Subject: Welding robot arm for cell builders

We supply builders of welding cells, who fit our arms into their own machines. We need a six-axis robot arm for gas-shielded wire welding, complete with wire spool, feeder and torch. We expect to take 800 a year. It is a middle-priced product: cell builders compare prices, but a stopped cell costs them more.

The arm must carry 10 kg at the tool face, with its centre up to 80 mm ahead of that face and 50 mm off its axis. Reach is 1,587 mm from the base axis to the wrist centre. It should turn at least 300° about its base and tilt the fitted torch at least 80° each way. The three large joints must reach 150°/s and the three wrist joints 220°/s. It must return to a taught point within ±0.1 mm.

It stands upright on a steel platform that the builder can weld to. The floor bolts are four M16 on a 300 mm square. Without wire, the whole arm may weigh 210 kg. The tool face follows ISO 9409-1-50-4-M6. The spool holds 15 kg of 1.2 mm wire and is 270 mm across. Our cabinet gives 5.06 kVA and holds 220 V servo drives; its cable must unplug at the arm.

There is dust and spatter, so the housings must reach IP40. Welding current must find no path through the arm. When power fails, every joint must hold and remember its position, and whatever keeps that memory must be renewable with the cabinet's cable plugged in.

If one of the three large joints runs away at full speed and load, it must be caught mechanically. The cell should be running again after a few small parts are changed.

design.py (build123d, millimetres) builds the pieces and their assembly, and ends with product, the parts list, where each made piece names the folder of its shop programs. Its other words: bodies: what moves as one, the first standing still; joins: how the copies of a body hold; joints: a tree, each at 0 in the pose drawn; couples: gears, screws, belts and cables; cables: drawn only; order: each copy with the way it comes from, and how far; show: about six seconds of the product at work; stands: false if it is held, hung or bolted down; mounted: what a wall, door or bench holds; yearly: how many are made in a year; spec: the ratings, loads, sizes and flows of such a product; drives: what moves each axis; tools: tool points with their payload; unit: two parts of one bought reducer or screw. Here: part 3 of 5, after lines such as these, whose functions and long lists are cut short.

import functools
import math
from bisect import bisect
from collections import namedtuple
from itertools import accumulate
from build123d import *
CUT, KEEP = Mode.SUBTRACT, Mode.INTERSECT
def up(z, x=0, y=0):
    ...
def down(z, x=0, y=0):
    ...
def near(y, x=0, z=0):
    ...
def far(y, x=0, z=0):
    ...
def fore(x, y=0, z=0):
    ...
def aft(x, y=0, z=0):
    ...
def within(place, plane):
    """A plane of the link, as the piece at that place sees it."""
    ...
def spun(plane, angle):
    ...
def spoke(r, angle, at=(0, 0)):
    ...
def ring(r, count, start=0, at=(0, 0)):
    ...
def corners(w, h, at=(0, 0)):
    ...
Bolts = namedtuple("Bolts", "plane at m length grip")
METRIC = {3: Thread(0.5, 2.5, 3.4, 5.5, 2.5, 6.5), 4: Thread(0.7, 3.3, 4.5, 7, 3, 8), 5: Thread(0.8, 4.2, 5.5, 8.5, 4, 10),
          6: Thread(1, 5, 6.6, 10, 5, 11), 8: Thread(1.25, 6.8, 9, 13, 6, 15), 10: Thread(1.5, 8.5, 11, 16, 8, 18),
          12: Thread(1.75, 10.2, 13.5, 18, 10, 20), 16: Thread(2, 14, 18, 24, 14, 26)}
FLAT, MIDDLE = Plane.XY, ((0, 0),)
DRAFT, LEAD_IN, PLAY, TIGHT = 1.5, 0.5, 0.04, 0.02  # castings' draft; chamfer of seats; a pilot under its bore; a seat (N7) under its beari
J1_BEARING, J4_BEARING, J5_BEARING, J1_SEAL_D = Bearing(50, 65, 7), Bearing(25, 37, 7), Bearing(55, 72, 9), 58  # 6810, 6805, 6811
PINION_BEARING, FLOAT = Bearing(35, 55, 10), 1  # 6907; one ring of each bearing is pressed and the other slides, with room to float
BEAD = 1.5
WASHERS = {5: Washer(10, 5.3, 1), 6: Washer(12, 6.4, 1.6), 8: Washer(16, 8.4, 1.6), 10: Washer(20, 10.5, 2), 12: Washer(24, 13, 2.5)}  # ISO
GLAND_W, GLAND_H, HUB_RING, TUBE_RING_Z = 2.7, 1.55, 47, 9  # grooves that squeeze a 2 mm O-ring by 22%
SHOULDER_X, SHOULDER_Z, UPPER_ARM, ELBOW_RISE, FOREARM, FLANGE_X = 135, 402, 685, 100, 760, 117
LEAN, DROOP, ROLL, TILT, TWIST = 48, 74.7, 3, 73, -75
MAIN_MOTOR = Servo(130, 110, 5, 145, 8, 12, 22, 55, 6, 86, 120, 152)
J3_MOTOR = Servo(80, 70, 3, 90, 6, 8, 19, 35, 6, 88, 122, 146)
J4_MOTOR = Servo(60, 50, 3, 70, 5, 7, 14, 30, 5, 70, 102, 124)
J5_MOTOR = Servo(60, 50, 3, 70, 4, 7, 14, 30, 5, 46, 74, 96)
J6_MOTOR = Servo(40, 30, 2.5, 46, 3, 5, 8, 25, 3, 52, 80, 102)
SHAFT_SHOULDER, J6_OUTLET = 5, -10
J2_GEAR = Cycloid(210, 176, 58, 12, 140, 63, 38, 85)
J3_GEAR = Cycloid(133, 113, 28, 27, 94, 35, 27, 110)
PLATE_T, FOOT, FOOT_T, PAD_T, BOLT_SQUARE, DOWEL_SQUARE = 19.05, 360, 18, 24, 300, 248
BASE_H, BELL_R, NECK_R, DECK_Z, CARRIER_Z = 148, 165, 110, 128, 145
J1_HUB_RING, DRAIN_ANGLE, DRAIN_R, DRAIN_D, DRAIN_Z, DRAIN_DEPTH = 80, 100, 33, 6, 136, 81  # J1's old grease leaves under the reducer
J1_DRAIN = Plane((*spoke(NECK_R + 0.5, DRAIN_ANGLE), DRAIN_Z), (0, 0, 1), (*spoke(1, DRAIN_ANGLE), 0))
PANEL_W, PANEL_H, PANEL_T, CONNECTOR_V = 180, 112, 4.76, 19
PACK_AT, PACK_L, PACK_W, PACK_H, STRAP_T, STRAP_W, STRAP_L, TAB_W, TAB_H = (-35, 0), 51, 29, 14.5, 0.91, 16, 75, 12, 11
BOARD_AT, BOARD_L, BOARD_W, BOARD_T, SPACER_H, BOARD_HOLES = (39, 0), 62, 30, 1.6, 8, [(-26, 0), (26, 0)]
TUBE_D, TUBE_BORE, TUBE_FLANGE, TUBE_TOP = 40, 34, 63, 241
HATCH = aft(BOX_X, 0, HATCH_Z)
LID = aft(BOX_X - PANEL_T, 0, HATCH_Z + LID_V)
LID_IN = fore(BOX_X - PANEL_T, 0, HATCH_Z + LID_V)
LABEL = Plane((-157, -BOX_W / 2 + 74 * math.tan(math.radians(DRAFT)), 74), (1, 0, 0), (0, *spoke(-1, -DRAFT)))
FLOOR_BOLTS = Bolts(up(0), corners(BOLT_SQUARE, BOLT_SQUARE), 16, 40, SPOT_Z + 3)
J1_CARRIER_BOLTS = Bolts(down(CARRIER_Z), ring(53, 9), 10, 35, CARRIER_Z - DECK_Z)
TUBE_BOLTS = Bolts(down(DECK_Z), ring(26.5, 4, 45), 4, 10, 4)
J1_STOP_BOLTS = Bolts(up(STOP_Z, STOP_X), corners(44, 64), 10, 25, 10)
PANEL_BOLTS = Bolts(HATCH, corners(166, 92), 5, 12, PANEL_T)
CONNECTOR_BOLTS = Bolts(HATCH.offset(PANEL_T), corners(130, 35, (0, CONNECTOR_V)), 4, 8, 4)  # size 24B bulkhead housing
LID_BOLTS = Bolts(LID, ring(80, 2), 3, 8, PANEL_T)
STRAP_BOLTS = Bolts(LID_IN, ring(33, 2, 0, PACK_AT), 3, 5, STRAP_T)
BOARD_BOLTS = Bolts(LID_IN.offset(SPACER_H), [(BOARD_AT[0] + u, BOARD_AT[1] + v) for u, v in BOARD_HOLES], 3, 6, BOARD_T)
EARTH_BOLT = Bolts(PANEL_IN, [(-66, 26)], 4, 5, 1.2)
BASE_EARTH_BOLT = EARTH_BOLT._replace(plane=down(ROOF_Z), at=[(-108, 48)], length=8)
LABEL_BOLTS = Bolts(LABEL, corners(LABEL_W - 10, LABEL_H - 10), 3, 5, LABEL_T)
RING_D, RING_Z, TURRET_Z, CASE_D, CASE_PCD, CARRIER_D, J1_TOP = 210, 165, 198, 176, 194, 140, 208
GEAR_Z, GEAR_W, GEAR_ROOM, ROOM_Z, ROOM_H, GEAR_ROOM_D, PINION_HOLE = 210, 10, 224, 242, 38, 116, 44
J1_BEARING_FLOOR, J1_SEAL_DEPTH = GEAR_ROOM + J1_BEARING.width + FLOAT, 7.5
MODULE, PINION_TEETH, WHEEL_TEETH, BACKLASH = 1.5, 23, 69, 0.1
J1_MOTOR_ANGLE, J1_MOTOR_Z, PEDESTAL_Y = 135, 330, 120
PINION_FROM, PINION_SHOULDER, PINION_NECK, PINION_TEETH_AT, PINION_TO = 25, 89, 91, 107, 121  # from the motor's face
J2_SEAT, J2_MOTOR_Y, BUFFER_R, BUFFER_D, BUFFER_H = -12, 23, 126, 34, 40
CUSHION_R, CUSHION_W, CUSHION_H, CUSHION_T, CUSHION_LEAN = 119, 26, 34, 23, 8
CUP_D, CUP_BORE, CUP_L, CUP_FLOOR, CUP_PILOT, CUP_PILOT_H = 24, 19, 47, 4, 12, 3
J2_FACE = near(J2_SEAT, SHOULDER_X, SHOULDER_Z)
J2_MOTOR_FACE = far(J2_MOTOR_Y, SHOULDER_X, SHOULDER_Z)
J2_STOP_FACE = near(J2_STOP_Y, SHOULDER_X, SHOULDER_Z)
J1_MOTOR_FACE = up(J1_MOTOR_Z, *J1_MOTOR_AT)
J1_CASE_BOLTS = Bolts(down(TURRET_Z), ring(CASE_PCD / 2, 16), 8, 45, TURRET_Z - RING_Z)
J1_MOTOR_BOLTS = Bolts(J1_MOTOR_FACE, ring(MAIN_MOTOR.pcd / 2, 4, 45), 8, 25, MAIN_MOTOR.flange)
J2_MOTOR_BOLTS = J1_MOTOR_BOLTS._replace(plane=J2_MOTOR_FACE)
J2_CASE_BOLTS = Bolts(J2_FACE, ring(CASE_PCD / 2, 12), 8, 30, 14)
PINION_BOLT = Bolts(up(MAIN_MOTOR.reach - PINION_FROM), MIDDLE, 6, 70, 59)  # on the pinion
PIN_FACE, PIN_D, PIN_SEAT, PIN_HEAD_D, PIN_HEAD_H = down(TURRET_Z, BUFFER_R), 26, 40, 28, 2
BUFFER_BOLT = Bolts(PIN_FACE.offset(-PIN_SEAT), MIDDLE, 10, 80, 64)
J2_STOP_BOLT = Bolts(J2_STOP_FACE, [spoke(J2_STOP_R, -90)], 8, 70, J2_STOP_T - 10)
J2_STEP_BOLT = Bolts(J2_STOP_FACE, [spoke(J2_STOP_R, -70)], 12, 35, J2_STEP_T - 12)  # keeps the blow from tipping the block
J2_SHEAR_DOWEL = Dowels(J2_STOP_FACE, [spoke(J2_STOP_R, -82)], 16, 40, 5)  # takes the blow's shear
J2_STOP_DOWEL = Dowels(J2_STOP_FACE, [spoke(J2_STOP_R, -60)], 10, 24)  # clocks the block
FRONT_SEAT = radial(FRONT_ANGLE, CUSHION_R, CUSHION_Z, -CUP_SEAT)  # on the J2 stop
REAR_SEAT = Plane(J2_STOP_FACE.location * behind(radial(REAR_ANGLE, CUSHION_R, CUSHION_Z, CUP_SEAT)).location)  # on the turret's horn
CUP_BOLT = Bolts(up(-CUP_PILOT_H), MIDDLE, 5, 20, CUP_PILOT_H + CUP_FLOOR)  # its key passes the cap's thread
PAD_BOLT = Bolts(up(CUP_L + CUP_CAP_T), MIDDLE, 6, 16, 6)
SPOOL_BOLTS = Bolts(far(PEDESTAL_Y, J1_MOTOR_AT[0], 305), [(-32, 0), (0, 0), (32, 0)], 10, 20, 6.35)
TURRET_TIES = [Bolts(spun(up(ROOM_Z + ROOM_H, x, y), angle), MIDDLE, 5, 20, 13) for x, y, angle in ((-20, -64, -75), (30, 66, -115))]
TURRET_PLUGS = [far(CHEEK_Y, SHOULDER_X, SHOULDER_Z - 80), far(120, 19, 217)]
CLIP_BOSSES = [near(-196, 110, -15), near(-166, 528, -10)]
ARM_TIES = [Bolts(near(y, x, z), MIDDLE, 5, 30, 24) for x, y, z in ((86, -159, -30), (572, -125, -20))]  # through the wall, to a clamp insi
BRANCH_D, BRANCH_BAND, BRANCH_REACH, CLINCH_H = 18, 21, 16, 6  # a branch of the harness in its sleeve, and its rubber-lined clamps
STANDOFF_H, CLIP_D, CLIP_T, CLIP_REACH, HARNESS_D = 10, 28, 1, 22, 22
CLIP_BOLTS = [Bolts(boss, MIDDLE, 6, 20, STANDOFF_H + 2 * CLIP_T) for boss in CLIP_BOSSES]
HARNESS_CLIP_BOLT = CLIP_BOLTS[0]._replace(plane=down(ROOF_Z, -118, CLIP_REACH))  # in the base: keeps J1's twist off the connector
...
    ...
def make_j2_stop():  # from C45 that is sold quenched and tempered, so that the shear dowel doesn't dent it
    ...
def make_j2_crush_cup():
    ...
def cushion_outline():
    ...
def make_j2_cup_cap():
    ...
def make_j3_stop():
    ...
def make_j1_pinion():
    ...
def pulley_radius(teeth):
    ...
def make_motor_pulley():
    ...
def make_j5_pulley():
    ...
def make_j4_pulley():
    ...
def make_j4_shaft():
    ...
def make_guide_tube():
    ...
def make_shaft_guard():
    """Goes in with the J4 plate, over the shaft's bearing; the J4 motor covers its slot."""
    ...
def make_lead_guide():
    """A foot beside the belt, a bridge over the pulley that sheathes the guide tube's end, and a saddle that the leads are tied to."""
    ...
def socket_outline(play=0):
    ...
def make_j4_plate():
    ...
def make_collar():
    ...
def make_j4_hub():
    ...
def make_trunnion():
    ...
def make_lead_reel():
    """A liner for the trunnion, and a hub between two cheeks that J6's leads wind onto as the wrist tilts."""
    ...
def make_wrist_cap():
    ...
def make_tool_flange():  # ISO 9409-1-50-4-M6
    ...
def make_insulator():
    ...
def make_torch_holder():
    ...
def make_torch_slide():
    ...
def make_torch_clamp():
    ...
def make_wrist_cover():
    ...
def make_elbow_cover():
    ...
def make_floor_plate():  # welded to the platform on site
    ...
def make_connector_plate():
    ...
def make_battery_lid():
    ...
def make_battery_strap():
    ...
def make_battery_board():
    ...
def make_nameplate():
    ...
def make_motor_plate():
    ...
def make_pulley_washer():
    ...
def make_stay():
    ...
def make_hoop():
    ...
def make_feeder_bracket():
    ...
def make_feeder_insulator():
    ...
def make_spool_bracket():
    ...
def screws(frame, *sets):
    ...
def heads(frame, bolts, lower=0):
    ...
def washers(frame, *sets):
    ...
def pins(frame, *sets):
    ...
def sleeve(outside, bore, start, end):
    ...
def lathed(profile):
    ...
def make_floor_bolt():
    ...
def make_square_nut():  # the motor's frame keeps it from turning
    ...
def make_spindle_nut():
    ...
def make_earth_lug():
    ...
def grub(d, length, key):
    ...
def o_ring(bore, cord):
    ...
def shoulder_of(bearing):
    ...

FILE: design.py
def inner_ring(bearing):
    with BuildPart() as p:
        rod(FLAT, shoulder_of(bearing) - PLAY, 0, bearing.width)
        rod(up(bearing.width / 2), shoulder_of(bearing) + BEAD - PLAY, -BEAD, BEAD)
        rod(FLAT, bearing.bore, 0, bearing.width, mode=CUT)
    return p.part


def outer_ring(bearing):
    with BuildPart() as p:
        add(sleeve(bearing.outer, shoulder_of(bearing), 0, bearing.width))
        rod(up(bearing.width / 2), shoulder_of(bearing) + BEAD, -BEAD - PLAY / 2, BEAD + PLAY / 2, mode=CUT)
    return p.part


def lip_seal(bore, outside, width):
    r, big = bore / 2, outside / 2
    return lathed([(r, 0), (big, 0), (big, width), (big - 2, width), (big - 2, 2), (r + 2, 2), (r + 2, width - 1), (r, width - 1)])


def motor_case(motor):
    """Flange, ribbed frame and wound stator, with a bearing at each end."""
    half, notch = motor.frame / 2, METRIC[motor.m].head / 2 + 0.75
    with BuildSketch() as frame:
        add(motor_outline(motor))
        with PolarLocations(motor.pcd / 2 + (half / 2 - notch) * math.sqrt(2), 4, 45):
            RectangleRounded(half, half, notch / 2, rotation=45, mode=CUT)
        for k in range(4):
            for v in (-0.24, -0.18, 0.18, 0.24):
                add(Rot(0, 0, 90 * k) * oblong(3, motor.frame * 0.03, at=(half, v * motor.frame)), mode=CUT)
    with BuildPart() as p:
        slab(FLAT, motor_outline(motor), -motor.flange, 0)
        slab(FLAT, frame.sketch, -motor.brake, -motor.flange)
        turned(FLAT, pilot(motor.pilot, motor.pilot_h))
        rod(FLAT, METRIC[motor.m].clear, -motor.flange, 0, ring(motor.pcd / 2, 4, 45), CUT)
        rod(FLAT, half + 1, 7 - motor.stator, -motor.flange - 3, mode=CUT)
        rod(FLAT, motor.frame * 0.75, -motor.brake, -motor.stator, mode=CUT)
        rod(FLAT, motor.shaft + 3 + PLAY, -motor.brake, motor.pilot_h, mode=CUT)
        if motor in (MAIN_MOTOR, J3_MOTOR, J6_MOTOR):  # these face a reducer's grease
            face_groove(FLAT, motor.pilot + 3)
        if motor.frame >= 80:
            rod(sockets(motor)[0], motor.frame / 5, -22, 0)
    return p.part


def sockets(motor):
    """Where the power and brake lead and the encoder lead meet a motor. The smallest has them as flying leads."""
    if motor is J6_MOTOR:
        return [up(-motor.brake - 4, J6_OUTLET + side * 2.7, -22.6) for side in (-1, 1)]
    if motor.frame < 80:
        return [down(-motor.encoder - 4, 0, side * 9) for side in (1, -1)]
    return [fore(motor.frame / 2 + 20, 0, 12 - motor.stator), fore(motor.frame * 0.52, 0, -(motor.brake + motor.encoder) / 2)]


def keyed_shaft(motor):
    r = motor.shaft / 2 - 0.01
    turned(FLAT, [(0, 0), (r + 1.51, 0), (r + 1.51, SHAFT_SHOULDER), (r, SHAFT_SHOULDER), (r, motor.reach - LEAD_IN), (r - LEAD_IN, motor.reach), (0, motor.reach)])
    slab(FLAT, oblong(key_top(motor), motor.key - PLAY, at=(key_top(motor) / 2, 0)), max(motor.reach - 29, 9), motor.reach - 7)
    rod(up(motor.reach), end_thread(motor), -3 * end_thread(motor), 0, mode=CUT)


def end_thread(motor):
    return 6 if motor.shaft > 14 else 5 if motor.shaft > 8 else 3


def motor_rotor(motor):
    with BuildPart() as p:
        keyed_shaft(motor)
        rod(FLAT, motor.shaft + 3, -motor.brake - 8, 0)
        rod(FLAT, motor.frame / 2, 7.05 - motor.stator, -motor.flange - 3.05)  # magnets
        rod(FLAT, motor.frame / 2, -motor.brake - 8, -motor.brake - 7)  # code disc
    return p.part


def motor_brake(motor):
    return sleeve(motor.frame * 0.75, motor.shaft + 3.5, -motor.brake, -motor.stator)


def motor_encoder(motor):
    with BuildPart() as p:
        turned(FLAT, [(0, -motor.brake), (motor.frame * 0.39, -motor.brake), (motor.frame * 0.33, -motor.encoder, 4), (0, -motor.encoder)])
        if motor is J6_MOTOR:
            slab(up(-motor.brake, J6_OUTLET), outline([(6, -7.5), (-2, -7.5), (-2, -20, 2), (-6, -20), (-6, -25.5, 2), (6, -25.5, 2)]), -12, -4)
        elif motor.frame < 80:
            for plane in sockets(motor):
                rod(plane, 12, -5, 0)
        else:
            rod(sockets(motor)[1], 17, -motor.frame / 5, 0)
        rod(FLAT, motor.frame / 2 + 2, -motor.brake - 14, -motor.brake, mode=CUT)
    return p.part


def cycloid_case(gear, bolts):
    """Pin ring with its flange, and the races of the two angular-contact main bearings."""
    r, out = gear.body / 2, gear.out / 2
    with BuildPart() as p:
        turned(FLAT, [(0, 0), (gear.flange / 2, 0), (gear.flange / 2, bolts.grip), (r, bolts.grip), (r, gear.front - 1.5), (r - 1.5, gear.front), (0, gear.front)])
        turned(down(0), pilot(gear.body, gear.back))
        o_ring_groove(gear.body, -6)
        rod(FLAT, 2 * out + PLAY, -gear.back, gear.front, mode=CUT)
        rod(FLAT, 2 * out + 10, 0, gear.front - 10, mode=CUT)
        cleared(bolts, FLAT)
        if gear is J2_GEAR:
            rod(FLAT, 5, 0, bolts.grip, ring(CASE_PCD / 2, 2, 15), CUT)  # jacking holes
    return p.part


def cycloid_carrier(gear, dowel, *sets):
    with BuildPart() as p:
        turned(up(1 - gear.back), pilot(gear.out, gear.height + gear.back - 1))
        rod(FLAT, gear.out + 9, 0.03, gear.front - 10.03)
        rod(FLAT, gear.bore, -gear.back, gear.height, mode=CUT)
        for bolts in sets:
            tapped(bolts, up(gear.height))
        reamed(*tight(dowel, up(gear.height)))
    return p.part


def input_gear(gear, motor):
    with BuildPart() as p:
        turned(FLAT, [(0, 9), (motor.shaft / 2 + 7, 9), (motor.shaft / 2 + 7, motor.reach + 8), (12, motor.reach + 12), (12, gear.gear_to - 12), (0, gear.gear_to - 12)])
        slab(FLAT, gear_outline(14), gear.gear_to - 12, gear.gear_to)
        seat(down(9), motor.shaft, motor.reach - 9)
        keyway(motor, 9, motor.reach)
        cleared(gear_bolt(motor), sunk=60)
    return p.part


def gear_bolt(motor):
    return Bolts(up(motor.reach), MIDDLE, 6, 30, 19)


def make_j1_reducer_case():
    low, top = BASE_H + 4 - TURRET_Z, J1_TOP - TURRET_Z
    with BuildPart() as p:
        rod(FLAT, CASE_D, low, 0)
        rod(FLAT, RING_D, RING_Z - TURRET_Z, 0)
        turned(FLAT, pilot(CASE_D, top))
        o_ring_groove(CASE_D, 5)
        rod(FLAT, CARRIER_D + PLAY, low, top, mode=CUT)
        rod(FLAT, CARRIER_D + 10, low + 10, 0, mode=CUT)
        cleared(J1_CASE_BOLTS, down(0))
    return p.part


def make_j1_reducer_carrier():
    top, low = J1_TOP - TURRET_Z, CARRIER_Z - TURRET_Z
    with BuildPart() as p:
        turned(down(top), pilot(CARRIER_D, top - low))
        rod(FLAT, CARRIER_D + 9, BASE_H + 14.03 - TURRET_Z, -0.03)
        rod(FLAT, TUBE_D + 1, low, top, mode=CUT)
        rod(FLAT, 54 + PLAY, -18, top, mode=CUT)
        rod(FLAT, DRAIN_D + 1, low, top, ring(DRAIN_R, 9, DRAIN_ANGLE), CUT)  # the grease's way past cranks and discs
        tapped(J1_CARRIER_BOLTS, down(low))
    return p.part


def make_j1_centre_gear():
    z, bearing = GEAR_Z - TURRET_Z, GEAR_ROOM - TURRET_Z
    with BuildPart() as p:
        slab(FLAT, Rot(0, 0, J1_MOTOR_ANGLE + 180 / WHEEL_TEETH) * gear_outline(WHEEL_TEETH), z, z + GEAR_W)
        turned(FLAT, [(0, -17.95), (27, -17.95), (27, bearing), (25.005, bearing), (25.005, bearing + 6), (24.5, bearing + 6.5), (0, bearing + 6.5)])
        rod(FLAT, TUBE_D + 2, -20, bearing + 7, mode=CUT)
    return p.part


def make_j4_reducer_case():
    t = J4_CASE_BOLTS.grip - J4_SEAT + NOSE_END
    with BuildPart() as p:
        rod(FLAT, J4_FLANGE_D, 0, t)
        rod(FLAT, 92, t, J4_OUT - J4_SEAT - 4)
        turned(down(0), pilot(J4_PILOT, 9))
        rod(FLAT, 38 + PLAY, -9, t, mode=CUT)
        rod(FLAT, J4_OUT_D + PLAY, 4, 30, mode=CUT)
        rod(FLAT, J4_OUT_D + 4, 10, 18, mode=CUT)
        cleared(J4_CASE_BOLTS, up(NOSE_END - J4_SEAT))
    return p.part


def make_j4_reducer_output():
    top = J4_OUT - J4_SEAT
    with BuildPart() as p:
        turned(up(4.5), pilot(J4_OUT_D, top - 4.5))
        rod(FLAT, J4_OUT_D + 3, 10.03, 17.97)
        rod(FLAT, 39, 0, top, mode=CUT)
        rod(FLAT, 62, 0, 17, mode=CUT)
        tapped(J4_HUB_BOLTS, up(top))
        reamed(up(top), J4_HUB_DOWEL.at, J4_HUB_DOWEL.d, J4_HUB_DOWEL.length / 2)  # H7: an h8 pin slides in with no load on the bearing, and the hub traps it
    return p.part


def make_j4_wave_generator():
    start, end = SHAFT_STEP - J4_SEAT, SHAFT_TO - J4_SEAT + 2
    with BuildPart() as p:
        rod(FLAT, 38, start, end)
        rod(FLAT, 61, 4.05, 16.9)
        seat(down(start), SHAFT_D, end - start)
        rod(fore(0, 0, SHAFT_FROM + SHAFT_FLATS[1] - J4_SEAT), 4, -20, 20, mode=CUT)
    return p.part


def make_j5_reducer_case():
    back, floor = J5_SEAT - GAP - 1, BELT_FLOOR - J5_SEAT
    with BuildPart() as p:
        rod(FLAT, J5_FLANGE_D, 0, J5_CASE_BOLTS.grip)
        rod(FLAT, 50, 0, floor + 3)
        turned(down(0), pilot(J5_PILOT, back))
        rod(FLAT, J5_OUT_D + PLAY, -back, 3, mode=CUT)
        rod(FLAT, J5_OUT_D + 6, -12, -4, mode=CUT)
        rod(FLAT, J5_MOTOR.shaft + 3 + PLAY, 0, floor + 3, mode=CUT)
        cleared(J5_CASE_BOLTS, FLAT)
    return p.part


def make_j5_reducer_output():
    face = J5_OUT_Y - J5_SEAT
    with BuildPart() as p:
        turned(down(2.5), pilot(J5_OUT_D, 2.5 - face))
        rod(FLAT, J5_OUT_D + 5, -11.97, -4.03)
        rod(FLAT, 50, -6, 3, mode=CUT)
        tapped(J5_OUT_BOLTS, down(face))
        reamed(*easy(J5_OUT_DOWEL, up(face)))
    return p.part


def make_j5_wave_generator():
    floor = BELT_FLOOR - J5_SEAT
    with BuildPart() as p:
        keyed_shaft(J5_MOTOR)
        rod(FLAT, J5_MOTOR.shaft + 3, -floor, 0)
        rod(FLAT, 49, -5.9 - floor, 2.95 - floor)
    return p.part


def make_j6_reducer_case():
    top = J6_OUT - CAP_END - 1
    with BuildPart() as p:
        rod(FLAT, J6_D, 0, top)
        turned(down(0), pilot(J6_PILOT, 2.5))
        rod(FLAT, 52 + PLAY, 1, top, mode=CUT)
        rod(FLAT, 57, 12, 20, mode=CUT)
        rod(FLAT, 42, -3, 2, mode=CUT)
        face_groove(down(0), J6_RING)
        cleared(J6_CASE_BOLTS, FLAT)
        rod(FLAT, 9, J6_CASE_BOLTS.grip, top, J6_CASE_BOLTS.at, CUT)
    return p.part


def make_j6_reducer_output():
    top = J6_OUT - CAP_END
    with BuildPart() as p:
        turned(up(1.5), pilot(52, top - 1.5))
        rod(FLAT, 56, 12.03, 19.97)
        rod(FLAT, 38, 0, 16, mode=CUT)
        rod(FLAT, 12, 16, 20, mode=CUT)
        seat(up(top), FLANGE_PILOT, 4)
        tapped(FLANGE_BOLTS, up(top))
        reamed(*tight(FLANGE_DOWEL, up(top)))
    return p.part


def make_j6_wave_generator():
    start = SHAFT_SHOULDER + 1
    with BuildPart() as p:
        rod(FLAT, 18, start, 15)
        rod(FLAT, 37, 15, J6_MOTOR.reach + J6_WEB)
        seat(down(start), J6_MOTOR.shaft, J6_MOTOR.reach - start)
        keyway(J6_MOTOR, 0, J6_MOTOR.reach - 5)
        cleared(J6_GEAR_BOLT)
    return p.part


def belt(teeth, centres):
    """From the large pulley at the origin to the motor's on +x."""
    big, small = pulley_radius(teeth), pulley_radius(MOTOR_TEETH)
    with BuildPart() as p:
        slab(FLAT, stadium(big + BELT_T, small + BELT_T, centres), BELT_AT, BELT_AT + BELT_W)
        slab(FLAT, stadium(big, small, centres), BELT_AT, BELT_AT + BELT_W, CUT)
    return p.part


def buffer_block():
    with BuildPart() as p:
        slab(FLAT, cushion_outline(), 0, CUSHION_T)
        cleared(PAD_BOLT, FLAT, CUSHION_T)
    return p.part


def make_j3_buffer():  # bonded round the head of J3's stop with primer and polyurethane adhesive
    edge = (J3_STOP_T - J3_BUFFER_H) / 2
    with BuildSketch() as s:
        Circle(J3_BUFFER_D / 2)
        Circle((J3_HEAD_D + PLAY) / 2, mode=CUT)
        add(outline([(0, 0), spoke(J3_BUFFER_D, -J3_BUFFER_GAP / 2), spoke(J3_BUFFER_D, J3_BUFFER_GAP / 2)]), J3_NECK_ANGLE, mode=CUT)
    with BuildPart() as p:
        slab(FLAT, s.sketch, edge, J3_STOP_T - edge)
    return p.part


def make_connector():
    with BuildPart() as p:
        slab(FLAT, oblong(140, 45, 4), 0, CONNECTOR_BOLTS.grip)
        slab(FLAT, oblong(120, 43, 4), 0, 29)
        slab(FLAT, oblong(110, 34, 3), -14, 0)
        slab(FLAT, oblong(104, 28, 2), 18, 29, CUT)
        for side in (1, -1):  # locking levers
            slab(FLAT, oblong(18, 22, 2, (side * 66, 0)), 14, 36)
        cleared(CONNECTOR_BOLTS, up(0, 0, -CONNECTOR_V))
    return p.part


def plug_nose(play=0):
    """Two cut corners key it."""
    w, h = (SOCKET_W - 3 - play) / 2, (SOCKET_L - 3 - play) / 2
    return Pos(*SOCKET_AT) * outline([(-w, -h), (w, -h), (w, h - 2), (w - 2, h), (2 - w, h), (-w, h - 2)])


def make_wrist_socket():
    with BuildPart() as p:
        slab(FLAT, oblong(SOCKET_W, SOCKET_L + 17, 2, SOCKET_AT), 0, SOCKET_BOLTS.grip)
        slab(FLAT, socket_outline(), -J4_PLATE_T, SOCKET_H)
        slab(up(0, *SOCKET_AT), oblong(2, 6, at=(SOCKET_W / 2, 0)), 7, 9)  # the latch's catch
        slab(FLAT, plug_nose(), SOCKET_BOLTS.grip, SOCKET_H, CUT)
        cleared(SOCKET_BOLTS, FLAT)
    return p.part


def make_wrist_plug():
    latch = [(0, 14), (1.2, 14), (1.2, 6.9), (0.2, 6.9), (1.2, 4.5), (2.5, 4.5), (2.5, 23), (1.2, 23), (1.2, 16), (0, 16)]
    with BuildPart() as p:
        slab(FLAT, plug_nose(0.1), SOCKET_BOLTS.grip, SOCKET_H)
        slab(FLAT, socket_outline(), SOCKET_H, PLUG_TOP)
        slab(near(SOCKET_AT[1], SOCKET_AT[0] + SOCKET_W / 2), outline(latch), -3, 3)
    return p.part


def make_battery_pack():
    with BuildPart() as p:
        slab(fore(0, PACK_H / 2 - PACK_W / 2, PACK_H / 2), stadium(PACK_H / 2, PACK_H / 2, PACK_W - PACK_H), -PACK_L / 2, PACK_L / 2)
    return p.part


def make_spacer():
    with BuildPart() as p:
        slab(FLAT, hexagon(5.5), 0, SPACER_H)
        rod(FLAT, 3, -3, 0)
        rod(FLAT, 3, 2, SPACER_H, mode=CUT)
    return p.part


def make_harness_gland():
    """Its fluted nut squeezes a split rubber insert onto the harness."""
    r, grip = GLAND_HOLE / 2, BRANCH_D / 2
    with BuildPart() as p:
        turned(FLAT, [(r, 0), (32, 0), (32, GLAND_BOLTS.grip, 1), (22, GLAND_BOLTS.grip), (22, 14), (23, 15), (23, 28, 3), (grip, 28, 3), (grip, 8, 3), (r, 8)])
        rod(FLAT, 6, 15, 28, ring(24.8, 12), CUT)
        cleared(GLAND_BOLTS, FLAT)
    return p.part


def make_small_gland():
    r = SMALL_GLAND_M / 2
    with BuildPart() as p:
        slab(FLAT, hexagon(29), 0, 5)
        turned(FLAT, [(0, -10), (r, -10), (r, 7), (15, 7), (15, 22), (11, 28), (0, 28)])
        for u, d in J3_LEADS:
            rod(up(0, u), d, -10, 28, mode=CUT)
    return p.part


def p_clip(band, bore, reach, m, width=15):
    """A rubber lining fills what lies between band and bore."""
    eye = fore(0, -reach, band / 2 + CLIP_T)
    with BuildPart() as p:
        slab(FLAT, oblong(width, reach + 8, at=(0, 4 - reach / 2)), 0, 2 * CLIP_T)
        rod(eye, band + 2 * CLIP_T, -width / 2, width / 2)
        rod(eye, bore, -width, width, mode=CUT)
        rod(FLAT, METRIC[m].clear, 0, 2 * CLIP_T, mode=CUT)
    return p.part


def make_branch_clamp():
    """Its screw comes through the wall into a clinch nut, and draws the band shut."""
    with BuildPart() as p:
        add(p_clip(BRANCH_BAND, BRANCH_D, BRANCH_REACH, 5))
        rod(FLAT, 9, 0, CLINCH_H)
        rod(FLAT, 5, 0, CLINCH_H, mode=CUT)
    return p.part


def make_wrist_grommet():
    """Squeezed into the neck, it grips the leads; its flange is trapped behind the fork's spigot."""
    with BuildPart() as p:
        rod(FLAT, END_PILOT - 1, -2, 0)
        rod(FLAT, NECK_BORE + 0.1, 0, 10)
        rod(FLAT, LEAD_D, -2, 10, GROMMET_HOLES, CUT)
    return p.part


def make_torch_ring():
    with BuildPart() as p:
        add(sleeve(33, CLAMP_BORE - PLAY, SLIDE_TO, 108))
        slab(FLAT, hexagon(30), SLIDE_TO, 108, KEEP)
    return p.part


def make_pressure_knob():
    with BuildPart() as p:
        turned(FLAT, [(0, 24), (4, 24), (4, 0), (12, 0), (12, 26), (15, 28), (15, 52, 3), (6, 52), (6, 50), (0, 50)])
        rod(FLAT, 6, 26, 52, ring(17, 8), CUT)  # finger grips
        slab(FLAT, hexagon(4), 47, 50, CUT)
        slab(near(0, 0, 13), oblong(6, 18, 2), 10, 13, CUT)  # the window of its scale
    return p.part


def make_neck_nut():
    """Slit, with its clamp screw."""
    with BuildPart() as p:
        turned(FLAT, [(2, 163), (13, 163), (14.5, 165), (14.5, 183), (11, 187), (2, 187)])
        slab(FLAT, oblong(1, 8, at=(0, -12)), 163, 187, CUT)
        slab(FLAT, oblong(30, 8, at=(0, -12)), 174, 175, CUT)
        rod(fore(0, -7, 180), 7, 10, 16)
        slab(fore(0, -7, 180), hexagon(3), 13.5, 16, CUT)
    return p.part


def make_feeder_outlet():
    """With the terminal bolt of the current cable."""
    terminal = aft(0, 0, 91)
    with BuildPart() as p:
        turned(FLAT, [(2.5, 66), (11, 66), (11, 80), (15, 80), (15, 100), (11, 100), (11, 118), (2.5, 118)])
        rod(terminal, 17, 10, 17)
        slab(terminal, hexagon(13), 17, 22.5)
    return p.part


def make_tip_holder():
    with BuildPart() as p:
        turned(FLAT, [(2, 280), (8.5, 280), (8.5, 304), (4.5, 304), (4.5, 330), (2, 330)])
        for plane in (fore(0, 0, 310), near(0, 0, 316)):  # gas ports
            rod(plane, 3, -5, 5, mode=CUT)
    return p.part


def make_wire_feeder():
    """Flat printed-armature motor, gearbox, roll housing and pressure arm; origin on the motor's axis, on the mounting face."""
    with BuildPart() as p:
        turned(near(0), [(0, 32), (55, 32, 4), (55, 66), (60, 66), (60, 72), (53, 72), (52, 86, 5), (22, 88), (21, 96, 3), (10, 96), (9, 100, 2), (0, 100)])
        slab(near(0, -27), stadium(12, 12, 54), 80, 96)
        rod(near(0), 6, 72, 75, ring(56.5, 6, 45))
        for r, height in ((55, 60), (60, 69)):  # the seams of the motor's shells
            turned(near(0), corners(1.6, 0.8, (r, height)), mode=CUT)
        for angle in range(0, 360, 30):  # vents
            rod(Plane(near(-54).location * Rot(0, 0, angle) * fore(55).location), 3, -3, 1, mode=CUT)
        slab(near(0), outline([(-62, -48, 10), (70, -48, 10), (76, 36, 8), (-62, 46, 10)]), 0, 36)
        slab(near(0), outline([(44, 30), (66, 30), (60, 84, 6), (42, 84, 6)]), 12, 28)
        slab(near(0), outline([(-40, 40), (-22, 40), (-22, 80, 7), (-40, 80, 7)]), 10, 30)
        rod(near(0), 11, 6, 34, [(-31, 71), (54, 50)])  # pivots of the pressure arm
        rod(FEEDER_WIRE, 16, -80, -60)
        rod(FEEDER_WIRE, 5, -80, 80, mode=CUT)
        tapped(FEEDER_BOLTS, within(FEEDER_AT, FEEDER_BOLTS.plane))
        rod(FEEDER_WIRE, 22, 66, 80, mode=CUT)
        rod(FEEDER_KNOB, 25, 0, 10, mode=CUT)
        rod(FEEDER_KNOB, 8, -90, 20)
        rod(near(0), 10, 88, 100, BRUSHES, CUT)
    return p.part


def make_gas_valve():
    """Brass body with its hose fittings; origin on the mounting face."""
    flow = fore(0, 0, VALVE_H)
    with BuildPart() as p:
        slab(FLAT, oblong(36, 22, 3), 0, VALVE_H + 11)
        slab(flow, hexagon(19), 22, 34)
        slab(flow, hexagon(15), 38, 52)
        turned(flow, [(0, -36), (6, -36), (6, 54), (4, 62), (0, 62)])
        rod(flow, 4, -36, 62, mode=CUT)
        tapped(VALVE_BOLTS, down(0))
    return p.part


def make_gas_inlet():
    with BuildPart() as p:
        turned(FLAT, [(0, 0), (8, 0), (8, 16), (11, 18), (11, 42), (9, 44), (9, 58), (0, 58)])
        slab(FLAT, hexagon(23), 24, 34)
        slab(FLAT, oblong(14, 38, 4), 58, 63)
        rod(FLAT, 4, 0, 63, mode=CUT)
    return p.part


def make_spool_spindle():
    with BuildPart() as p:
        turned(FLAT, [(0, 0), (40, 0), (40, 3), (36, 3), (36, 5), (40, 5), (40, SPOOL_FROM), (25, SPOOL_FROM), (25, SPOOL_END), (0, SPOOL_END)])
        rod(up(SPOOL_END), SPOOL_THREAD, 0, SPOOL_NUT_H)
        rod(SPINDLE_FOOT, SPINDLE_STUDS.m, 0, SPINDLE_STUDS.length, SPINDLE_STUDS.at)
        tapped(SPINDLE_BOLT, SPINDLE_FOOT)
    return p.part


def make_spool_nut():
    with BuildPart() as p:
        rod(FLAT, 72, 0, SPOOL_NUT_H)
        rod(FLAT, 14, 3, SPOOL_NUT_H, ring(38, 8), CUT)  # finger grips
        rod(FLAT, SPOOL_THREAD, 0, SPOOL_NUT_H, mode=CUT)
    return p.part


def wire_slot(width, mode=CUT):
    slab(spun(up(SPOOL_MIDDLE), WIRE_SLOT_ANGLE), oblong(60, width, at=(SPOOL_D / 2, 0)), -WIRE_SLOT / 2, WIRE_SLOT / 2, mode)


def make_spool_cover():
    r = SPOOL_D / 2 + 9
    with BuildPart() as p:
        turned(FLAT, [(36, 3), (r, 3, 10), (r, 70), (r + 0.6, 70), (r, 75), (r, 76), (r - 2, 76), (r - 2, 5, 8), (36, 5)])
        wire_slot(WIRE_SLOT + 10)
    return p.part


def make_spool_lid():
    """Two tongues enter the cover's slot, so that both halves of the wire's way stay in line."""
    r = SPOOL_D / 2 + 9
    with BuildPart() as p:
        turned(FLAT, [(r - 2, 66), (r + 2, 66), (r + 2, 77), (r - 2, 77)])
        wire_slot(WIRE_SLOT + 9, KEEP)
        turned(FLAT, [(r, 66), (r + 4, 66), (r + 4, 78), (r, 78), (r, 140, 14), (0, 140), (0, 138), (r - 2, 138, 12), (r - 2, 76), (r + 0.7, 76), (r + 0.7, 70), (r, 70)])
        wire_slot(WIRE_SLOT)
    return p.part


def make_wire_spool():
    r = SPOOL_D / 2
    return lathed([(25.25, SPOOL_FROM), (r, SPOOL_FROM), (r, SPOOL_FROM + 5), (r - 12, SPOOL_FROM + 5),
                   (r - 12, SPOOL_END - 5), (r, SPOOL_END - 5), (r, SPOOL_END), (25.25, SPOOL_END)])


def make_liner_socket():
    with BuildPart() as p:
        slab(FLAT, oblong(48, 26, 2), 0, 16)
        rod(FLAT, 12, 16, 30)
        rod(FLAT, 7.4, -SPOOL_T - 2, 0)
        turned(FLAT, [(0, -SPOOL_T - 2), (3, -SPOOL_T - 2), (1.5, 2 - SPOOL_T, 10), (1.5, 30), (0, 30)], mode=CUT)  # with a bell mouth
        tapped(LINER_BOLTS, down(0), 16)
    return p.part


# ================================================================ the links' places
GROUND = Pos(0, 0, PLATE_T)
ARM = GROUND * Pos(SHOULDER_X, 0, SHOULDER_Z) * Rot(0, -90 - LEAN, 0)
ELBOW = ARM * Pos(UPPER_ARM, 0, 0) * Rot(0, 90 + DROOP, 0)
FORE = ELBOW * Pos(0, 0, ELBOW_RISE) * Rot(ROLL, 0, 0)
FORK = FORE * Pos(FOREARM, 0, 0)
HEAD = FORK * Rot(0, TILT, 0)
TOOL = HEAD * Rot(TWIST, 0, 0)
TORCH = TOOL * SLANT


def on(frame, plane, turn=0):
    return frame * plane.location * Rot(0, 0, turn)


def against(frame, plane, turn=0):
    return frame * plane.location * Rot(180, 0, turn)


M1, M2 = against(GROUND, J1_MOTOR_FACE, 180), against(GROUND, J2_MOTOR_FACE, -90)
M3, M4 = against(ELBOW, J3_MOTOR_FACE), against(ELBOW, J4_MOTOR_FACE, 180)
M5, M6 = against(FORK, J5_MOTOR_BOLTS.plane, 180), against(HEAD, J6_MOTOR_BOLTS.plane, 90)
ROTOR_1 = M1 * Rot(0, 0, -J1_MOTOR_ANGLE)

PINION = ROTOR_1 * Pos(0, 0, PINION_FROM)
PINION_JOURNAL = ROTOR_1 * Pos(0, 0, PINION_SHOULDER - PINION_BEARING.width)
J1_UNIT, J2_UNIT, J3_UNIT = on(GROUND, up(TURRET_Z)), on(GROUND, J2_FACE), on(ELBOW, J3_FACE)
J4_UNIT, J5_INPUT = on(ELBOW, fore(J4_SEAT, 0, ELBOW_RISE)), on(FORK, far(BELT_FLOOR))
J4_SHAFT = on(ELBOW, fore(SHAFT_FROM, 0, ELBOW_RISE))
J2_STOP, PANEL, SPOOL = on(GROUND, J2_STOP_FACE), on(GROUND, LID_IN), on(GROUND, SPOOL_FACE)
CUPS = [on(J2_STOP, FRONT_SEAT), on(GROUND, REAR_SEAT)]
FEEDER, VALVE, WIRE = ELBOW * FEEDER_AT, against(ELBOW, VALVE_BOLTS.plane), on(ELBOW, fore(FEEDER_X, WIRE_Y, WIRE_Z))
HOOP = on(FORK, fore(STAY_X - STAY_T / 2, STAY_Y, STAY_TOP + HOOP_RISE))
GUN = on(TORCH, fore(0, 0, TORCH_Z))
CLIPS = [*[on(ARM, plane, 180) for plane in CLIP_BOSSES], on(GROUND, HARNESS_CLIP_BOLT.plane, 180)]
NOZZLE_END = 362

if __name__ == "__main__":
    main_motor = [make(MAIN_MOTOR) for make in (motor_case, motor_rotor, motor_brake, motor_encoder)]
    plug, set_screw, main_ring, motor_ring = grub(10, 8, 5), grub(4, 6, 2), o_ring(173, 2), o_ring(113, 2)
    wrist_cover, pulley, washer, clip, spacer = make_wrist_cover(), make_motor_pulley(), make_pulley_washer(), p_clip(CLIP_D, CLIP_D, CLIP_REACH, 6), make_spacer()
    floor_bolt, floor_washer, standoff, brush_cap = make_floor_bolt(), sleeve(30, 17, 0, 3), sleeve(12, 6.4, 0, STANDOFF_H), lathed([(0, -7), (5, -7), (5, 0), (7.5, 0), (7.5, 6, 1.5), (0, 6)])
    hub_ring, lug, nut, spindle_nut, branch_clamp = o_ring(HUB_RING, 2), make_earth_lug(), make_square_nut(), make_spindle_nut(), make_branch_clamp()
    cup, cup_cap, cushion = make_j2_crush_cup(), make_j2_cup_cap(), buffer_block()
    bush = lathed([(3.1, -8), (BUSH_D / 2, -8), (BUSH_D / 2, 0), (8, 0), (8, BUSH_FLANGE), (3.1, BUSH_FLANGE)])
    assembly = Compound(children=[
        GROUND * make_floor_plate(),  # Floor plate
        GROUND * make_base(),  # Base
        *[at * floor_washer for at in heads(GROUND, FLOOR_BOLTS, 3)],  # Floor washer
        *[at * floor_bolt for at in heads(GROUND, FLOOR_BOLTS)],  # Floor bolt
        on(GROUND, LABEL) * make_nameplate(),  # Nameplate
        *screws(GROUND, LABEL_BOLTS),  # Nameplate screw
        on(GROUND, HATCH) * make_connector_plate(),  # Connector plate
        *screws(GROUND, PANEL_BOLTS),  # Connector plate screw
        on(GROUND, CONNECTOR_BOLTS.plane) * Pos(0, CONNECTOR_V) * make_connector(),  # Connector
        *screws(GROUND, CONNECTOR_BOLTS),  # Connector screw
        *screws(GROUND, EARTH_BOLT),  # Earth screw
        *screws(GROUND, BASE_EARTH_BOLT),  # Base earth screw
        *[heads(GROUND, bolt, bolt.grip)[0] * Rot(0, 0, turn) * lug for bolt, turn in ((EARTH_BOLT, -90), (BASE_EARTH_BOLT, 180))],  # Earth lug
        *screws(GROUND, HARNESS_CLIP_BOLT),  # Harness clip screw
        on(GROUND, LID) * make_battery_lid(),  # Battery lid
        *screws(GROUND, LID_BOLTS),  # Battery lid screw
        PANEL * Pos(*PACK_AT) * make_battery_pack(),  # Battery pack
        PANEL * Pos(*PACK_AT) * make_battery_strap(),  # Battery strap
        *screws(GROUND, STRAP_BOLTS),  # Strap screw
        *[PANEL * Pos(*at) * spacer for at in BOARD_BOLTS.at],  # Board spacer
        PANEL * Pos(*BOARD_AT, SPACER_H) * make_battery_board(),  # Battery board
        *screws(GROUND, BOARD_BOLTS),  # Board screw
        on(GROUND, J1_STOP_BOLTS.plane) * make_j1_stop(),  # J1 stop
        *screws(GROUND, J1_STOP_BOLTS),  # J1 stop screw
        on(GROUND, up(DECK_Z)) * make_cable_tube(),  # Cable tube
        *screws(GROUND, TUBE_BOLTS),  # Cable tube screw
        on(GROUND, up(DECK_Z + TUBE_RING_Z)) * o_ring(37, 2),  # Cable tube O-ring
        on(GROUND, up(CARRIER_Z - GLAND_H / 2)) * o_ring(J1_HUB_RING, 2),  # J1 hub O-ring
        *[on(ARM, plane.offset(-GLAND_H / 2)) * hub_ring for plane in HUB_SEATS],  # Hub O-ring
        on(GROUND, J1_DRAIN) * plug,  # Base grease plug
        J1_UNIT * make_j1_reducer_carrier(),  # J1 reducer carrier
        *screws(GROUND, J1_CARRIER_BOLTS),  # J1 carrier screw
        J1_UNIT * make_j1_reducer_case(),  # J1 reducer case
        *screws(GROUND, J1_CASE_BOLTS),  # J1 case screw
        J1_UNIT * make_j1_centre_gear(),  # J1 centre gear
        on(GROUND, up(GEAR_ROOM)) * inner_ring(J1_BEARING),  # J1 bearing inner ring
        on(GROUND, up(GEAR_ROOM)) * outer_ring(J1_BEARING),  # J1 bearing outer ring
        on(GROUND, down(J1_BEARING_FLOOR + J1_SEAL_DEPTH)) * lip_seal(TUBE_D, J1_SEAL_D, 7),  # J1 lip seal
        GROUND * make_turret(),  # Turret
        *[at * main_ring for at in (J1_UNIT * Pos(0, 0, 5), J2_UNIT * Pos(0, 0, -6))],  # Reducer O-ring
        *[at * main_motor[0] for at in (M1, M2)],  # Main motor
        *[at * main_motor[1] for at in (ROTOR_1, M2)],  # Main motor rotor
        *[at * main_motor[2] for at in (M1, M2)],  # Main motor brake
        *[at * main_motor[3] for at in (M1, M2)],  # Main motor encoder
        *[at * Pos(0, 0, -GLAND_H / 2) * motor_ring for at in (M1, M2)],  # Main motor O-ring
        *screws(GROUND, J1_MOTOR_BOLTS),  # J1 motor screw
        PINION * make_j1_pinion(),  # J1 pinion
        *screws(PINION, PINION_BOLT),  # J1 pinion screw
        PINION_JOURNAL * inner_ring(PINION_BEARING),  # Pinion bearing inner ring
        PINION_JOURNAL * outer_ring(PINION_BEARING),  # Pinion bearing outer ring
        on(GROUND, BUFFER_BOLT.plane) * make_j1_stop_pin(),  # J1 stop pin
        on(GROUND, PIN_FACE) * sleeve(BUFFER_D, PIN_D - PLAY, 0, BUFFER_H - PIN_HEAD_H),  # J1 buffer
        *screws(GROUND, BUFFER_BOLT),  # J1 buffer screw
        J2_UNIT * cycloid_case(J2_GEAR, J2_CASE_BOLTS),  # J2 reducer case
        *screws(GROUND, J2_CASE_BOLTS),  # J2 case screw
        on(ARM, near(J2_SEAT)) * cycloid_carrier(J2_GEAR, J2_HUB_DOWEL, J2_HUB_BOLTS, J2_HUB_SMALL_BOLTS),  # J2 reducer carrier
        M2 * input_gear(J2_GEAR, MAIN_MOTOR),  # J2 input gear
        *screws(M2, gear_bolt(MAIN_MOTOR)),  # J2 gear screw
        *screws(GROUND, J2_MOTOR_BOLTS),  # J2 motor screw
        J2_STOP * make_j2_stop(),  # J2 stop
        *screws(GROUND, J2_STOP_BOLT),  # J2 stop screw
        *screws(GROUND, J2_STEP_BOLT),  # J2 step screw
        *pins(GROUND, J2_STOP_DOWEL),  # J2 stop dowel
        *pins(GROUND, J2_SHEAR_DOWEL),  # J2 shear dowel
        *[at * cup for at in CUPS],  # J2 crush cup
        *[screw for at in CUPS for screw in screws(at, CUP_BOLT)],  # J2 cup screw
        *[on(at, up(CUP_L)) * cup_cap for at in CUPS],  # J2 cup cap
        on(CUPS[0], PAD_BOLT.plane) * cushion,  # J2 buffer
        *screws(CUPS[0], PAD_BOLT),  # J2 buffer screw
        on(CUPS[1], PAD_BOLT.plane) * cushion,  # J2 rear buffer
        *screws(CUPS[1], PAD_BOLT),  # J2 rear buffer screw
        *screws(GROUND, *TURRET_TIES),  # Turret tie screw
        *[on(GROUND, plane) * plug for plane in TURRET_PLUGS],  # Turret grease plug
        ARM * make_upper_arm(),  # Upper arm
        *screws(ARM, J2_HUB_BOLTS),  # J2 hub screw
        *screws(ARM, J2_HUB_SMALL_BOLTS),  # J2 small hub screw
        *screws(ARM, J3_HUB_BOLTS),  # J3 hub screw
        *washers(ARM, J2_HUB_BOLTS),  # J2 hub washer
        *washers(ARM, J2_HUB_SMALL_BOLTS),  # J2 small hub washer
        *washers(ARM, J3_HUB_BOLTS),  # J3 hub washer
        *pins(ARM, J2_HUB_DOWEL),  # J2 hub dowel
        *pins(ARM, J3_HUB_DOWEL),  # J3 hub dowel
        on(ARM, J3_STOP_FACE) * make_j3_stop(),  # J3 stop
        on(ARM, J3_STOP_FACE) * make_j3_buffer(),  # J3 buffer
        *screws(ARM, J3_STOP_BOLTS),  # J3 stop screw
        *pins(ARM, J3_STOP_DOWELS),  # J3 stop dowel
        *[on(ARM, plane) * plug for plane in ARM_PLUGS],  # Arm grease plug
        *screws(ARM, *ARM_TIES),  # Arm tie screw
        *[against(frame, tie.plane) * branch_clamp for frame, ties in ((GROUND, TURRET_TIES), (ARM, ARM_TIES)) for tie in ties],  # Branch clamp
        *[at * standoff for at in CLIPS],  # Clip standoff
        *[at * Pos(0, 0, STANDOFF_H) * clip for at in CLIPS[:2]],  # Cable clip
        CLIPS[2] * Pos(0, 0, STANDOFF_H) * p_clip(CLIP_D, HARNESS_D, CLIP_REACH, 6),  # Harness clip
        *screws(ARM, *CLIP_BOLTS),  # Clip screw
        on(ARM, near(J3_SEAT, UPPER_ARM)) * cycloid_carrier(J3_GEAR, J3_HUB_DOWEL, J3_HUB_BOLTS),  # J3 reducer carrier
        ELBOW * make_elbow(),  # Elbow
        J3_UNIT * cycloid_case(J3_GEAR, J3_CASE_BOLTS),  # J3 reducer case
        J3_UNIT * Pos(0, 0, -6) * o_ring(110, 2),  # J3 reducer O-ring
        *screws(ELBOW, J3_CASE_BOLTS),  # J3 case screw
        M3 * motor_case(J3_MOTOR),  # J3 motor
        M3 * motor_rotor(J3_MOTOR),  # J3 motor rotor
        M3 * motor_brake(J3_MOTOR),  # J3 motor brake
        M3 * motor_encoder(J3_MOTOR),  # J3 motor encoder
        M3 * Pos(0, 0, -GLAND_H / 2) * o_ring(73, 2),  # J3 motor O-ring
        M3 * input_gear(J3_GEAR, J3_MOTOR),  # J3 input gear
        *screws(M3, gear_bolt(J3_MOTOR)),  # J3 gear screw
        *screws(ELBOW, J3_MOTOR_BOLTS),  # J3 motor screw
        *[on(ELBOW, plane) * plug for plane in ELBOW_PLUGS],  # Elbow plug
        on(ELBOW, J3_PLUG) * plug,  # J3 grease plug
        on(ELBOW, GLAND) * make_harness_gland(),  # Harness gland
        *screws(ELBOW, GLAND_BOLTS),  # Gland screw
        on(ELBOW, SMALL_GLAND) * make_small_gland(),  # J3 cable gland
        on(ELBOW, BACK) * make_j4_plate(),  # J4 plate
        *screws(ELBOW, J4_PLATE_BOLTS),  # J4 plate screw
        *pins(ELBOW, J4_PLATE_DOWELS),  # J4 plate dowel
        ELBOW * LEAD_GUIDE_AT * make_lead_guide(),  # Lead guide
        *screws(ELBOW, LEAD_GUIDE_BOLTS),  # Lead guide screw
        on(ELBOW, SOCKET_BOLTS.plane) * make_wrist_socket(),  # Wrist socket
        on(ELBOW, SOCKET_BOLTS.plane) * make_wrist_plug(),  # Wrist plug
        *screws(ELBOW, SOCKET_BOLTS),  # Wrist socket screw
        on(ELBOW, GUARD_BOLTS.plane) * make_shaft_guard(),  # Shaft guard
        *screws(ELBOW, GUARD_BOLTS),  # Shaft guard screw
        M4 * motor_case(J4_MOTOR),  # J4 motor
        M4 * motor_rotor(J4_MOTOR),  # J4 motor rotor
        M4 * motor_brake(J4_MOTOR),  # J4 motor brake
        M4 * motor_encoder(J4_MOTOR),  # J4 motor encoder
        *screws(ELBOW, J4_MOTOR_BOLTS),  # J4 motor screw
        *washers(ELBOW, J4_MOTOR_BOLTS),  # J4 motor washer
        *[at * nut for at in heads(ELBOW, J4_MOTOR_BOLTS, J4_MOTOR_BOLTS.grip)],  # J4 motor nut
        *[at * Pos(0, 0, SHAFT_SHOULDER) * pulley for at in (M4, M5)],  # Motor pulley
        *[at * Pos(0, 0, PULLEY_END) * washer for at in (M4, M5, J5_INPUT)],  # Pulley washer
        *[screw for at in (M4, M5, J5_INPUT) for screw in screws(at, PULLEY_BOLT)],  # Pulley screw
        on(ELBOW, BACK, 90) * belt(J4_TEETH, J4_CENTRES),  # J4 belt
        on(ELBOW, BACK.offset(J4_PULLEY_FROM)) * make_j4_pulley(),  # J4 pulley
        on(ELBOW, BACK) * inner_ring(J4_BEARING),  # J4 bearing inner ring
        on(ELBOW, BACK) * outer_ring(J4_BEARING),  # J4 bearing outer ring
        J4_SHAFT * make_j4_shaft(),  # J4 shaft
        *[on(J4_SHAFT * Rot(0, 0, a), fore(SHAFT_D / 2 - FLAT_DEPTH + 6, 0, z)) * set_screw for z in SHAFT_FLATS for a in (0, 180)],  # Set screw
        on(ELBOW, NOSE) * make_collar(),  # Collar
        J4_UNIT * make_j4_reducer_case(),  # J4 reducer case
        J4_UNIT * make_j4_wave_generator(),  # J4 wave generator
        on(FORE, fore(J4_SEAT)) * make_j4_reducer_output(),  # J4 reducer output
        *screws(ELBOW, J4_CASE_BOLTS),  # J4 case screw
        on(ELBOW, aft(SEAL_X + 9, 0, ELBOW_RISE)) * lip_seal(SEAL_D, COLLAR_BORE, 9),  # J4 lip seal
        on(FORE, fore(J4_OUT)) * make_j4_hub(),  # J4 hub
        *screws(FORE, J4_HUB_BOLTS),  # J4 hub screw
        *pins(FORE, J4_HUB_DOWEL),  # J4 hub dowel
        on(FORE, fore(GUIDE_FROM)) * make_guide_tube(),  # Guide tube
        FORE * make_forearm(),  # Forearm
        *screws(FORE, ROOT_BOLTS),  # Forearm root screw
        *screws(FORE, *END_BOLTS),  # Forearm end screw
        *pins(FORE, ROOT_DOWEL),  # Forearm dowel
        *pins(FORE, END_DOWEL),  # Fork dowel
        FORK * make_fork(),  # Fork
        on(FORK, fore(NECK_X - 4)) * make_wrist_grommet(),  # Wrist grommet
        on(FORK, LEAD_CLIP_BOLT.plane) * p_clip(LEAD_CLIP_D + 2, LEAD_CLIP_D, LEAD_CLIP_REACH, 4, 12),  # Lead clip
        *screws(FORK, LEAD_CLIP_BOLT),  # Lead clip screw
        *[on(FORK, bolts.plane) * wrist_cover for bolts in COVER_BOLTS],  # Wrist cover
        *screws(FORK, COVER_BOLTS[0]),  # Near cover screw
        *screws(FORK, COVER_BOLTS[1]),  # Far cover screw
        on(ELBOW, ELBOW_COVER_BOLTS.plane) * make_elbow_cover(),  # Elbow cover
        *screws(ELBOW, ELBOW_COVER_BOLTS),  # Elbow cover screw
        on(FORK, MOTOR_PLATE_BOLTS.plane) * make_motor_plate(),  # Motor plate
        *screws(FORK, MOTOR_PLATE_BOLTS),  # Motor plate screw
        M5 * motor_case(J5_MOTOR),  # J5 motor
        M5 * motor_rotor(J5_MOTOR),  # J5 motor rotor
        M5 * motor_brake(J5_MOTOR),  # J5 motor brake
        M5 * motor_encoder(J5_MOTOR),  # J5 motor encoder
        *screws(FORK, J5_MOTOR_BOLTS),  # J5 motor screw
        J5_INPUT * Rot(0, 0, 180) * belt(J5_TEETH, J5_CENTRES),  # J5 belt
        J5_INPUT * Pos(0, 0, SHAFT_SHOULDER) * make_j5_pulley(),  # J5 pulley
        J5_INPUT * make_j5_wave_generator(),  # J5 wave generator
        on(FORK, far(J5_SEAT)) * make_j5_reducer_case(),  # J5 reducer case
        *screws(FORK, J5_CASE_BOLTS),  # J5 case screw
        on(HEAD, far(J5_SEAT)) * make_j5_reducer_output(),  # J5 reducer output
        *screws(HEAD, J5_OUT_BOLTS),  # J5 output screw
        *pins(HEAD, J5_OUT_DOWEL),  # J5 output dowel
        on(HEAD, TRUNNION_FACE) * make_trunnion(),  # Trunnion
        *screws(HEAD, TRUNNION_BOLTS),  # Trunnion screw
        against(HEAD, TRUNNION_FACE.offset(TRUNNION_SHOULDER)) * inner_ring(J5_BEARING),  # J5 bearing inner ring
        against(FORK, TRUNNION_FACE.offset(TRUNNION_SHOULDER)) * outer_ring(J5_BEARING),  # J5 bearing outer ring
        on(HEAD, TRUNNION_FACE) * make_lead_reel(),  # Lead reel

        *screws(HEAD, REEL_BOLTS),  # Lead reel screw
        HEAD * make_tilt_body(),  # Tilt body
        on(HEAD, fore(TILT_END)) * make_wrist_cap(),  # Wrist cap
        *[on(HEAD, fore(TILT_END - 6, *at)) * sleeve(CAP_DOWEL_D, 0, 0, 14) for at in CAP_DOWELS],  # Cap dowel
        *screws(HEAD, CAP_BOLTS),  # Cap screw
        M6 * motor_case(J6_MOTOR),  # J6 motor
        M6 * motor_rotor(J6_MOTOR),  # J6 motor rotor
        M6 * motor_brake(J6_MOTOR),  # J6 motor brake
        M6 * motor_encoder(J6_MOTOR),  # J6 motor encoder
        *screws(HEAD, J6_MOTOR_BOLTS),  # J6 motor screw
        M6 * make_j6_wave_generator(),  # J6 wave generator
        *screws(M6, J6_GEAR_BOLT),  # J6 gear screw
        M6 * Pos(0, 0, -GLAND_H / 2) * o_ring(J6_MOTOR.pilot + 3, 2),  # J6 motor O-ring
        on(HEAD, fore(CAP_END + GLAND_H / 2)) * o_ring(J6_RING, 2),  # J6 reducer O-ring
        on(HEAD, fore(CAP_END)) * make_j6_reducer_case(),  # J6 reducer case
        *screws(HEAD, J6_CASE_BOLTS),  # J6 case screw
        on(TOOL, fore(CAP_END)) * make_j6_reducer_output(),  # J6 reducer output
        on(TOOL, fore(J6_OUT)) * make_tool_flange(),  # Tool flange
        *screws(TOOL, FLANGE_BOLTS),  # Flange screw
        *pins(TOOL, FLANGE_DOWEL),  # Flange dowel
        *pins(TOOL, *TOOL_DOWELS),  # Tool dowel
        on(TOOL, fore(FLANGE_X)) * make_insulator(),  # Insulator
        on(TOOL, fore(INSULATOR_END)) * make_torch_holder(),  # Torch holder
        *washers(TOOL, TOOL_BOLTS),  # Tool washer
        *screws(TOOL, TOOL_BOLTS),  # Tool screw
        *screws(TOOL, HOLDER_BOLTS),  # Holder screw
        TORCH * make_torch_slide(),  # Torch slide
        *screws(TORCH, SLIDE_BOLT),  # Slide screw
        TORCH * CLAMP_AT * make_torch_clamp(),  # Torch clamp
        *screws(TORCH, CLAMP_BOLTS),  # Clamp screw
        *screws(TORCH, PINCH_BOLT),  # Pinch screw
        GUN * lathed([(2, 72), (10.98, 72), (10.98, 108), (16, 108), (16, 138), (14, 141), (2, 141)]),  # Torch body
        GUN * lathed([(2, 46), (9, 46), (9, 56), (10.5, 56), (10.5, 66), (9, 66), (9, 72), (2, 72)]),  # Torch connector
        GUN * make_torch_ring(),  # Torch ring
        GUN * lathed([(2, 141), (12, 141), (14.5, 145, 1), (12, 149), (14.5, 153, 1), (11, 158), (10, 163), (2, 163)]),  # Shock sensor boot
        GUN * make_neck_nut(),  # Neck nut
        GUN * sleeve(14.5, 4, 187, 280),  # Torch neck
        GUN * make_tip_holder(),  # Tip holder
        GUN * lathed([(0.7, 330), (3.5, 330), (3.5, 350), (2, NOZZLE_END - 2), (0.7, NOZZLE_END - 2)]),  # Contact tip
        GUN * lathed([(8.5, 298), (10.5, 298), (10.5, 338), (8, NOZZLE_END), (6.5, NOZZLE_END), (8.5, 338)]),  # Gas nozzle
        on(FORK, STAY_BOLTS.plane) * make_stay(),  # Stay
        *screws(FORK, STAY_BOLTS),  # Stay screw
        *washers(FORK, STAY_BOLTS),  # Stay washer
        HOOP * make_hoop(),  # Hoop
        ELBOW * FEEDER_BRACKET_AT * make_feeder_bracket(),  # Feeder bracket
        *screws(ELBOW, FEEDER_BRACKET_BOLTS),  # Feeder bracket screw
        FEEDER * make_wire_feeder(),  # Wire feeder
        *[on(FEEDER, near(-96, *at)) * brush_cap for at in BRUSHES],  # Brush cap
        on(FEEDER, FEEDER_KNOB) * make_pressure_knob(),  # Pressure knob
        WIRE * make_feeder_outlet(),  # Feeder outlet
        *screws(ELBOW, FEEDER_BOLTS),  # Feeder screw
        on(ELBOW, FEEDER_BOLTS.plane) * make_feeder_insulator(),  # Feeder insulator
        *[at * bush for at in heads(ELBOW, FEEDER_BOLTS, BUSH_FLANGE + WASHERS[6].t)],  # Insulating bush
        *washers(ELBOW, FEEDER_BOLTS),  # Feeder washer
        VALVE * make_gas_valve(),  # Gas valve
        VALVE * sleeve(25, 0, VALVE_H + 11, VALVE_H + 35),  # Valve coil
        on(VALVE, aft(-36, 0, VALVE_H)) * make_gas_inlet(),  # Gas inlet
        *screws(ELBOW, VALVE_BOLTS),  # Valve screw
        GROUND * SPOOL_BRACKET_AT * make_spool_bracket(),  # Spool bracket
        *screws(GROUND, SPOOL_BOLTS),  # Spool bracket screw
        SPOOL * make_spool_spindle(),  # Spool spindle
        *screws(GROUND, SPINDLE_BOLT),  # Spindle screw
        *[at * spindle_nut for at in heads(GROUND, SPINDLE_STUDS)],  # Spindle nut
        SPOOL * make_wire_spool(),  # Wire spool
        on(SPOOL, up(SPOOL_END)) * make_spool_nut(),  # Spool nut
        SPOOL * make_spool_cover(),  # Spool cover
        SPOOL * make_spool_lid(),  # Spool lid
        against(GROUND, LINER_BOLTS.plane) * make_liner_socket(),  # Liner socket
        *screws(GROUND, LINER_BOLTS),  # Liner screw
    ])

# ================================================================ pieces
RED, CHARCOAL, BLACK, ANODISED = "#dc1f5c paint", "#3c3c40 paint", "black paint", "#2c2c30 anodised aluminium"
IRON, CAST, ALLOY, MILD, STRONG, C45, SHEET = "ductile iron", "aluminium A356", "aluminium 6061-T6", "mild steel S235", "structural steel S355", "steel C45", "steel DC01"
MADE = {"Floor plate": (MILD, "#4a4e55 paint"), "Base": (IRON, CHARCOAL), "Nameplate": ("aluminium 5052-H32", ANODISED),
        "Connector plate": (MILD, BLACK), "Battery strap": (SHEET, "zinc steel"), "Battery board": ("FR4", "green"),
        "J1 stop": (MILD, "blackened steel"), "Cable tube": (C45, "blackened steel"), "Turret": (IRON, RED),
        "J1 pinion": ("case-hardening steel 16MnCr5", "steel"), "J2 stop": (C45, "blackened steel"), "Upper arm": (CAST, RED), "Elbow": (CAST, RED),
        "J4 plate": (ALLOY, ANODISED), "Motor pulley": (ALLOY, "aluminium"), "Pulley washer": (SHEET, "zinc steel"),
        "J4 pulley": (ALLOY, "aluminium"), "J4 shaft": (C45, "steel"), "Collar": (ALLOY, ANODISED), "J4 hub": (C45, "steel"),
        "Guide tube": ("stainless steel 304", "stainless steel"), "Forearm": (CAST, RED), "Fork": (CAST, RED), "Wrist cover": ("ABS", "#2b2d30 plastic"),
        "Elbow cover": ("ABS", "#2b2d30 plastic"), "Motor plate": (MILD, "zinc steel"), "J5 pulley": (ALLOY, "aluminium"), "Trunnion": (C45, "steel"),
        "Tilt body": (CAST, RED), "Wrist cap": (ALLOY, ANODISED), "Tool flange": (C45, "zinc steel"),
        "Insulator": ("phenolic laminate", "black plastic"), "Torch holder": (ALLOY, "aluminium"), "Torch slide": ("aluminium 7075-T6", "aluminium"),
        "Torch clamp": (ALLOY, "aluminium"), "Stay": (STRONG, CHARCOAL), "Hoop": (STRONG, CHARCOAL), "Feeder bracket": (MILD, "#66727c paint"),
        "Spool bracket": (MILD, BLACK), "J1 stop pin": ("alloy steel 42CrMo4", "blackened steel"), "J3 stop": (MILD, "blackened steel"), "Battery lid": (MILD, BLACK),
        "Lead guide": ("PA12", "grey plastic"), "Feeder insulator": ("phenolic laminate", "black plastic"),
        "Shaft guard": ("PA6-GF30", "black plastic"), "Lead reel": ("PA12", "grey plastic"),
        "J2 crush cup": (MILD, "blackened steel"), "J2 cup cap": (C45, "blackened steel")}
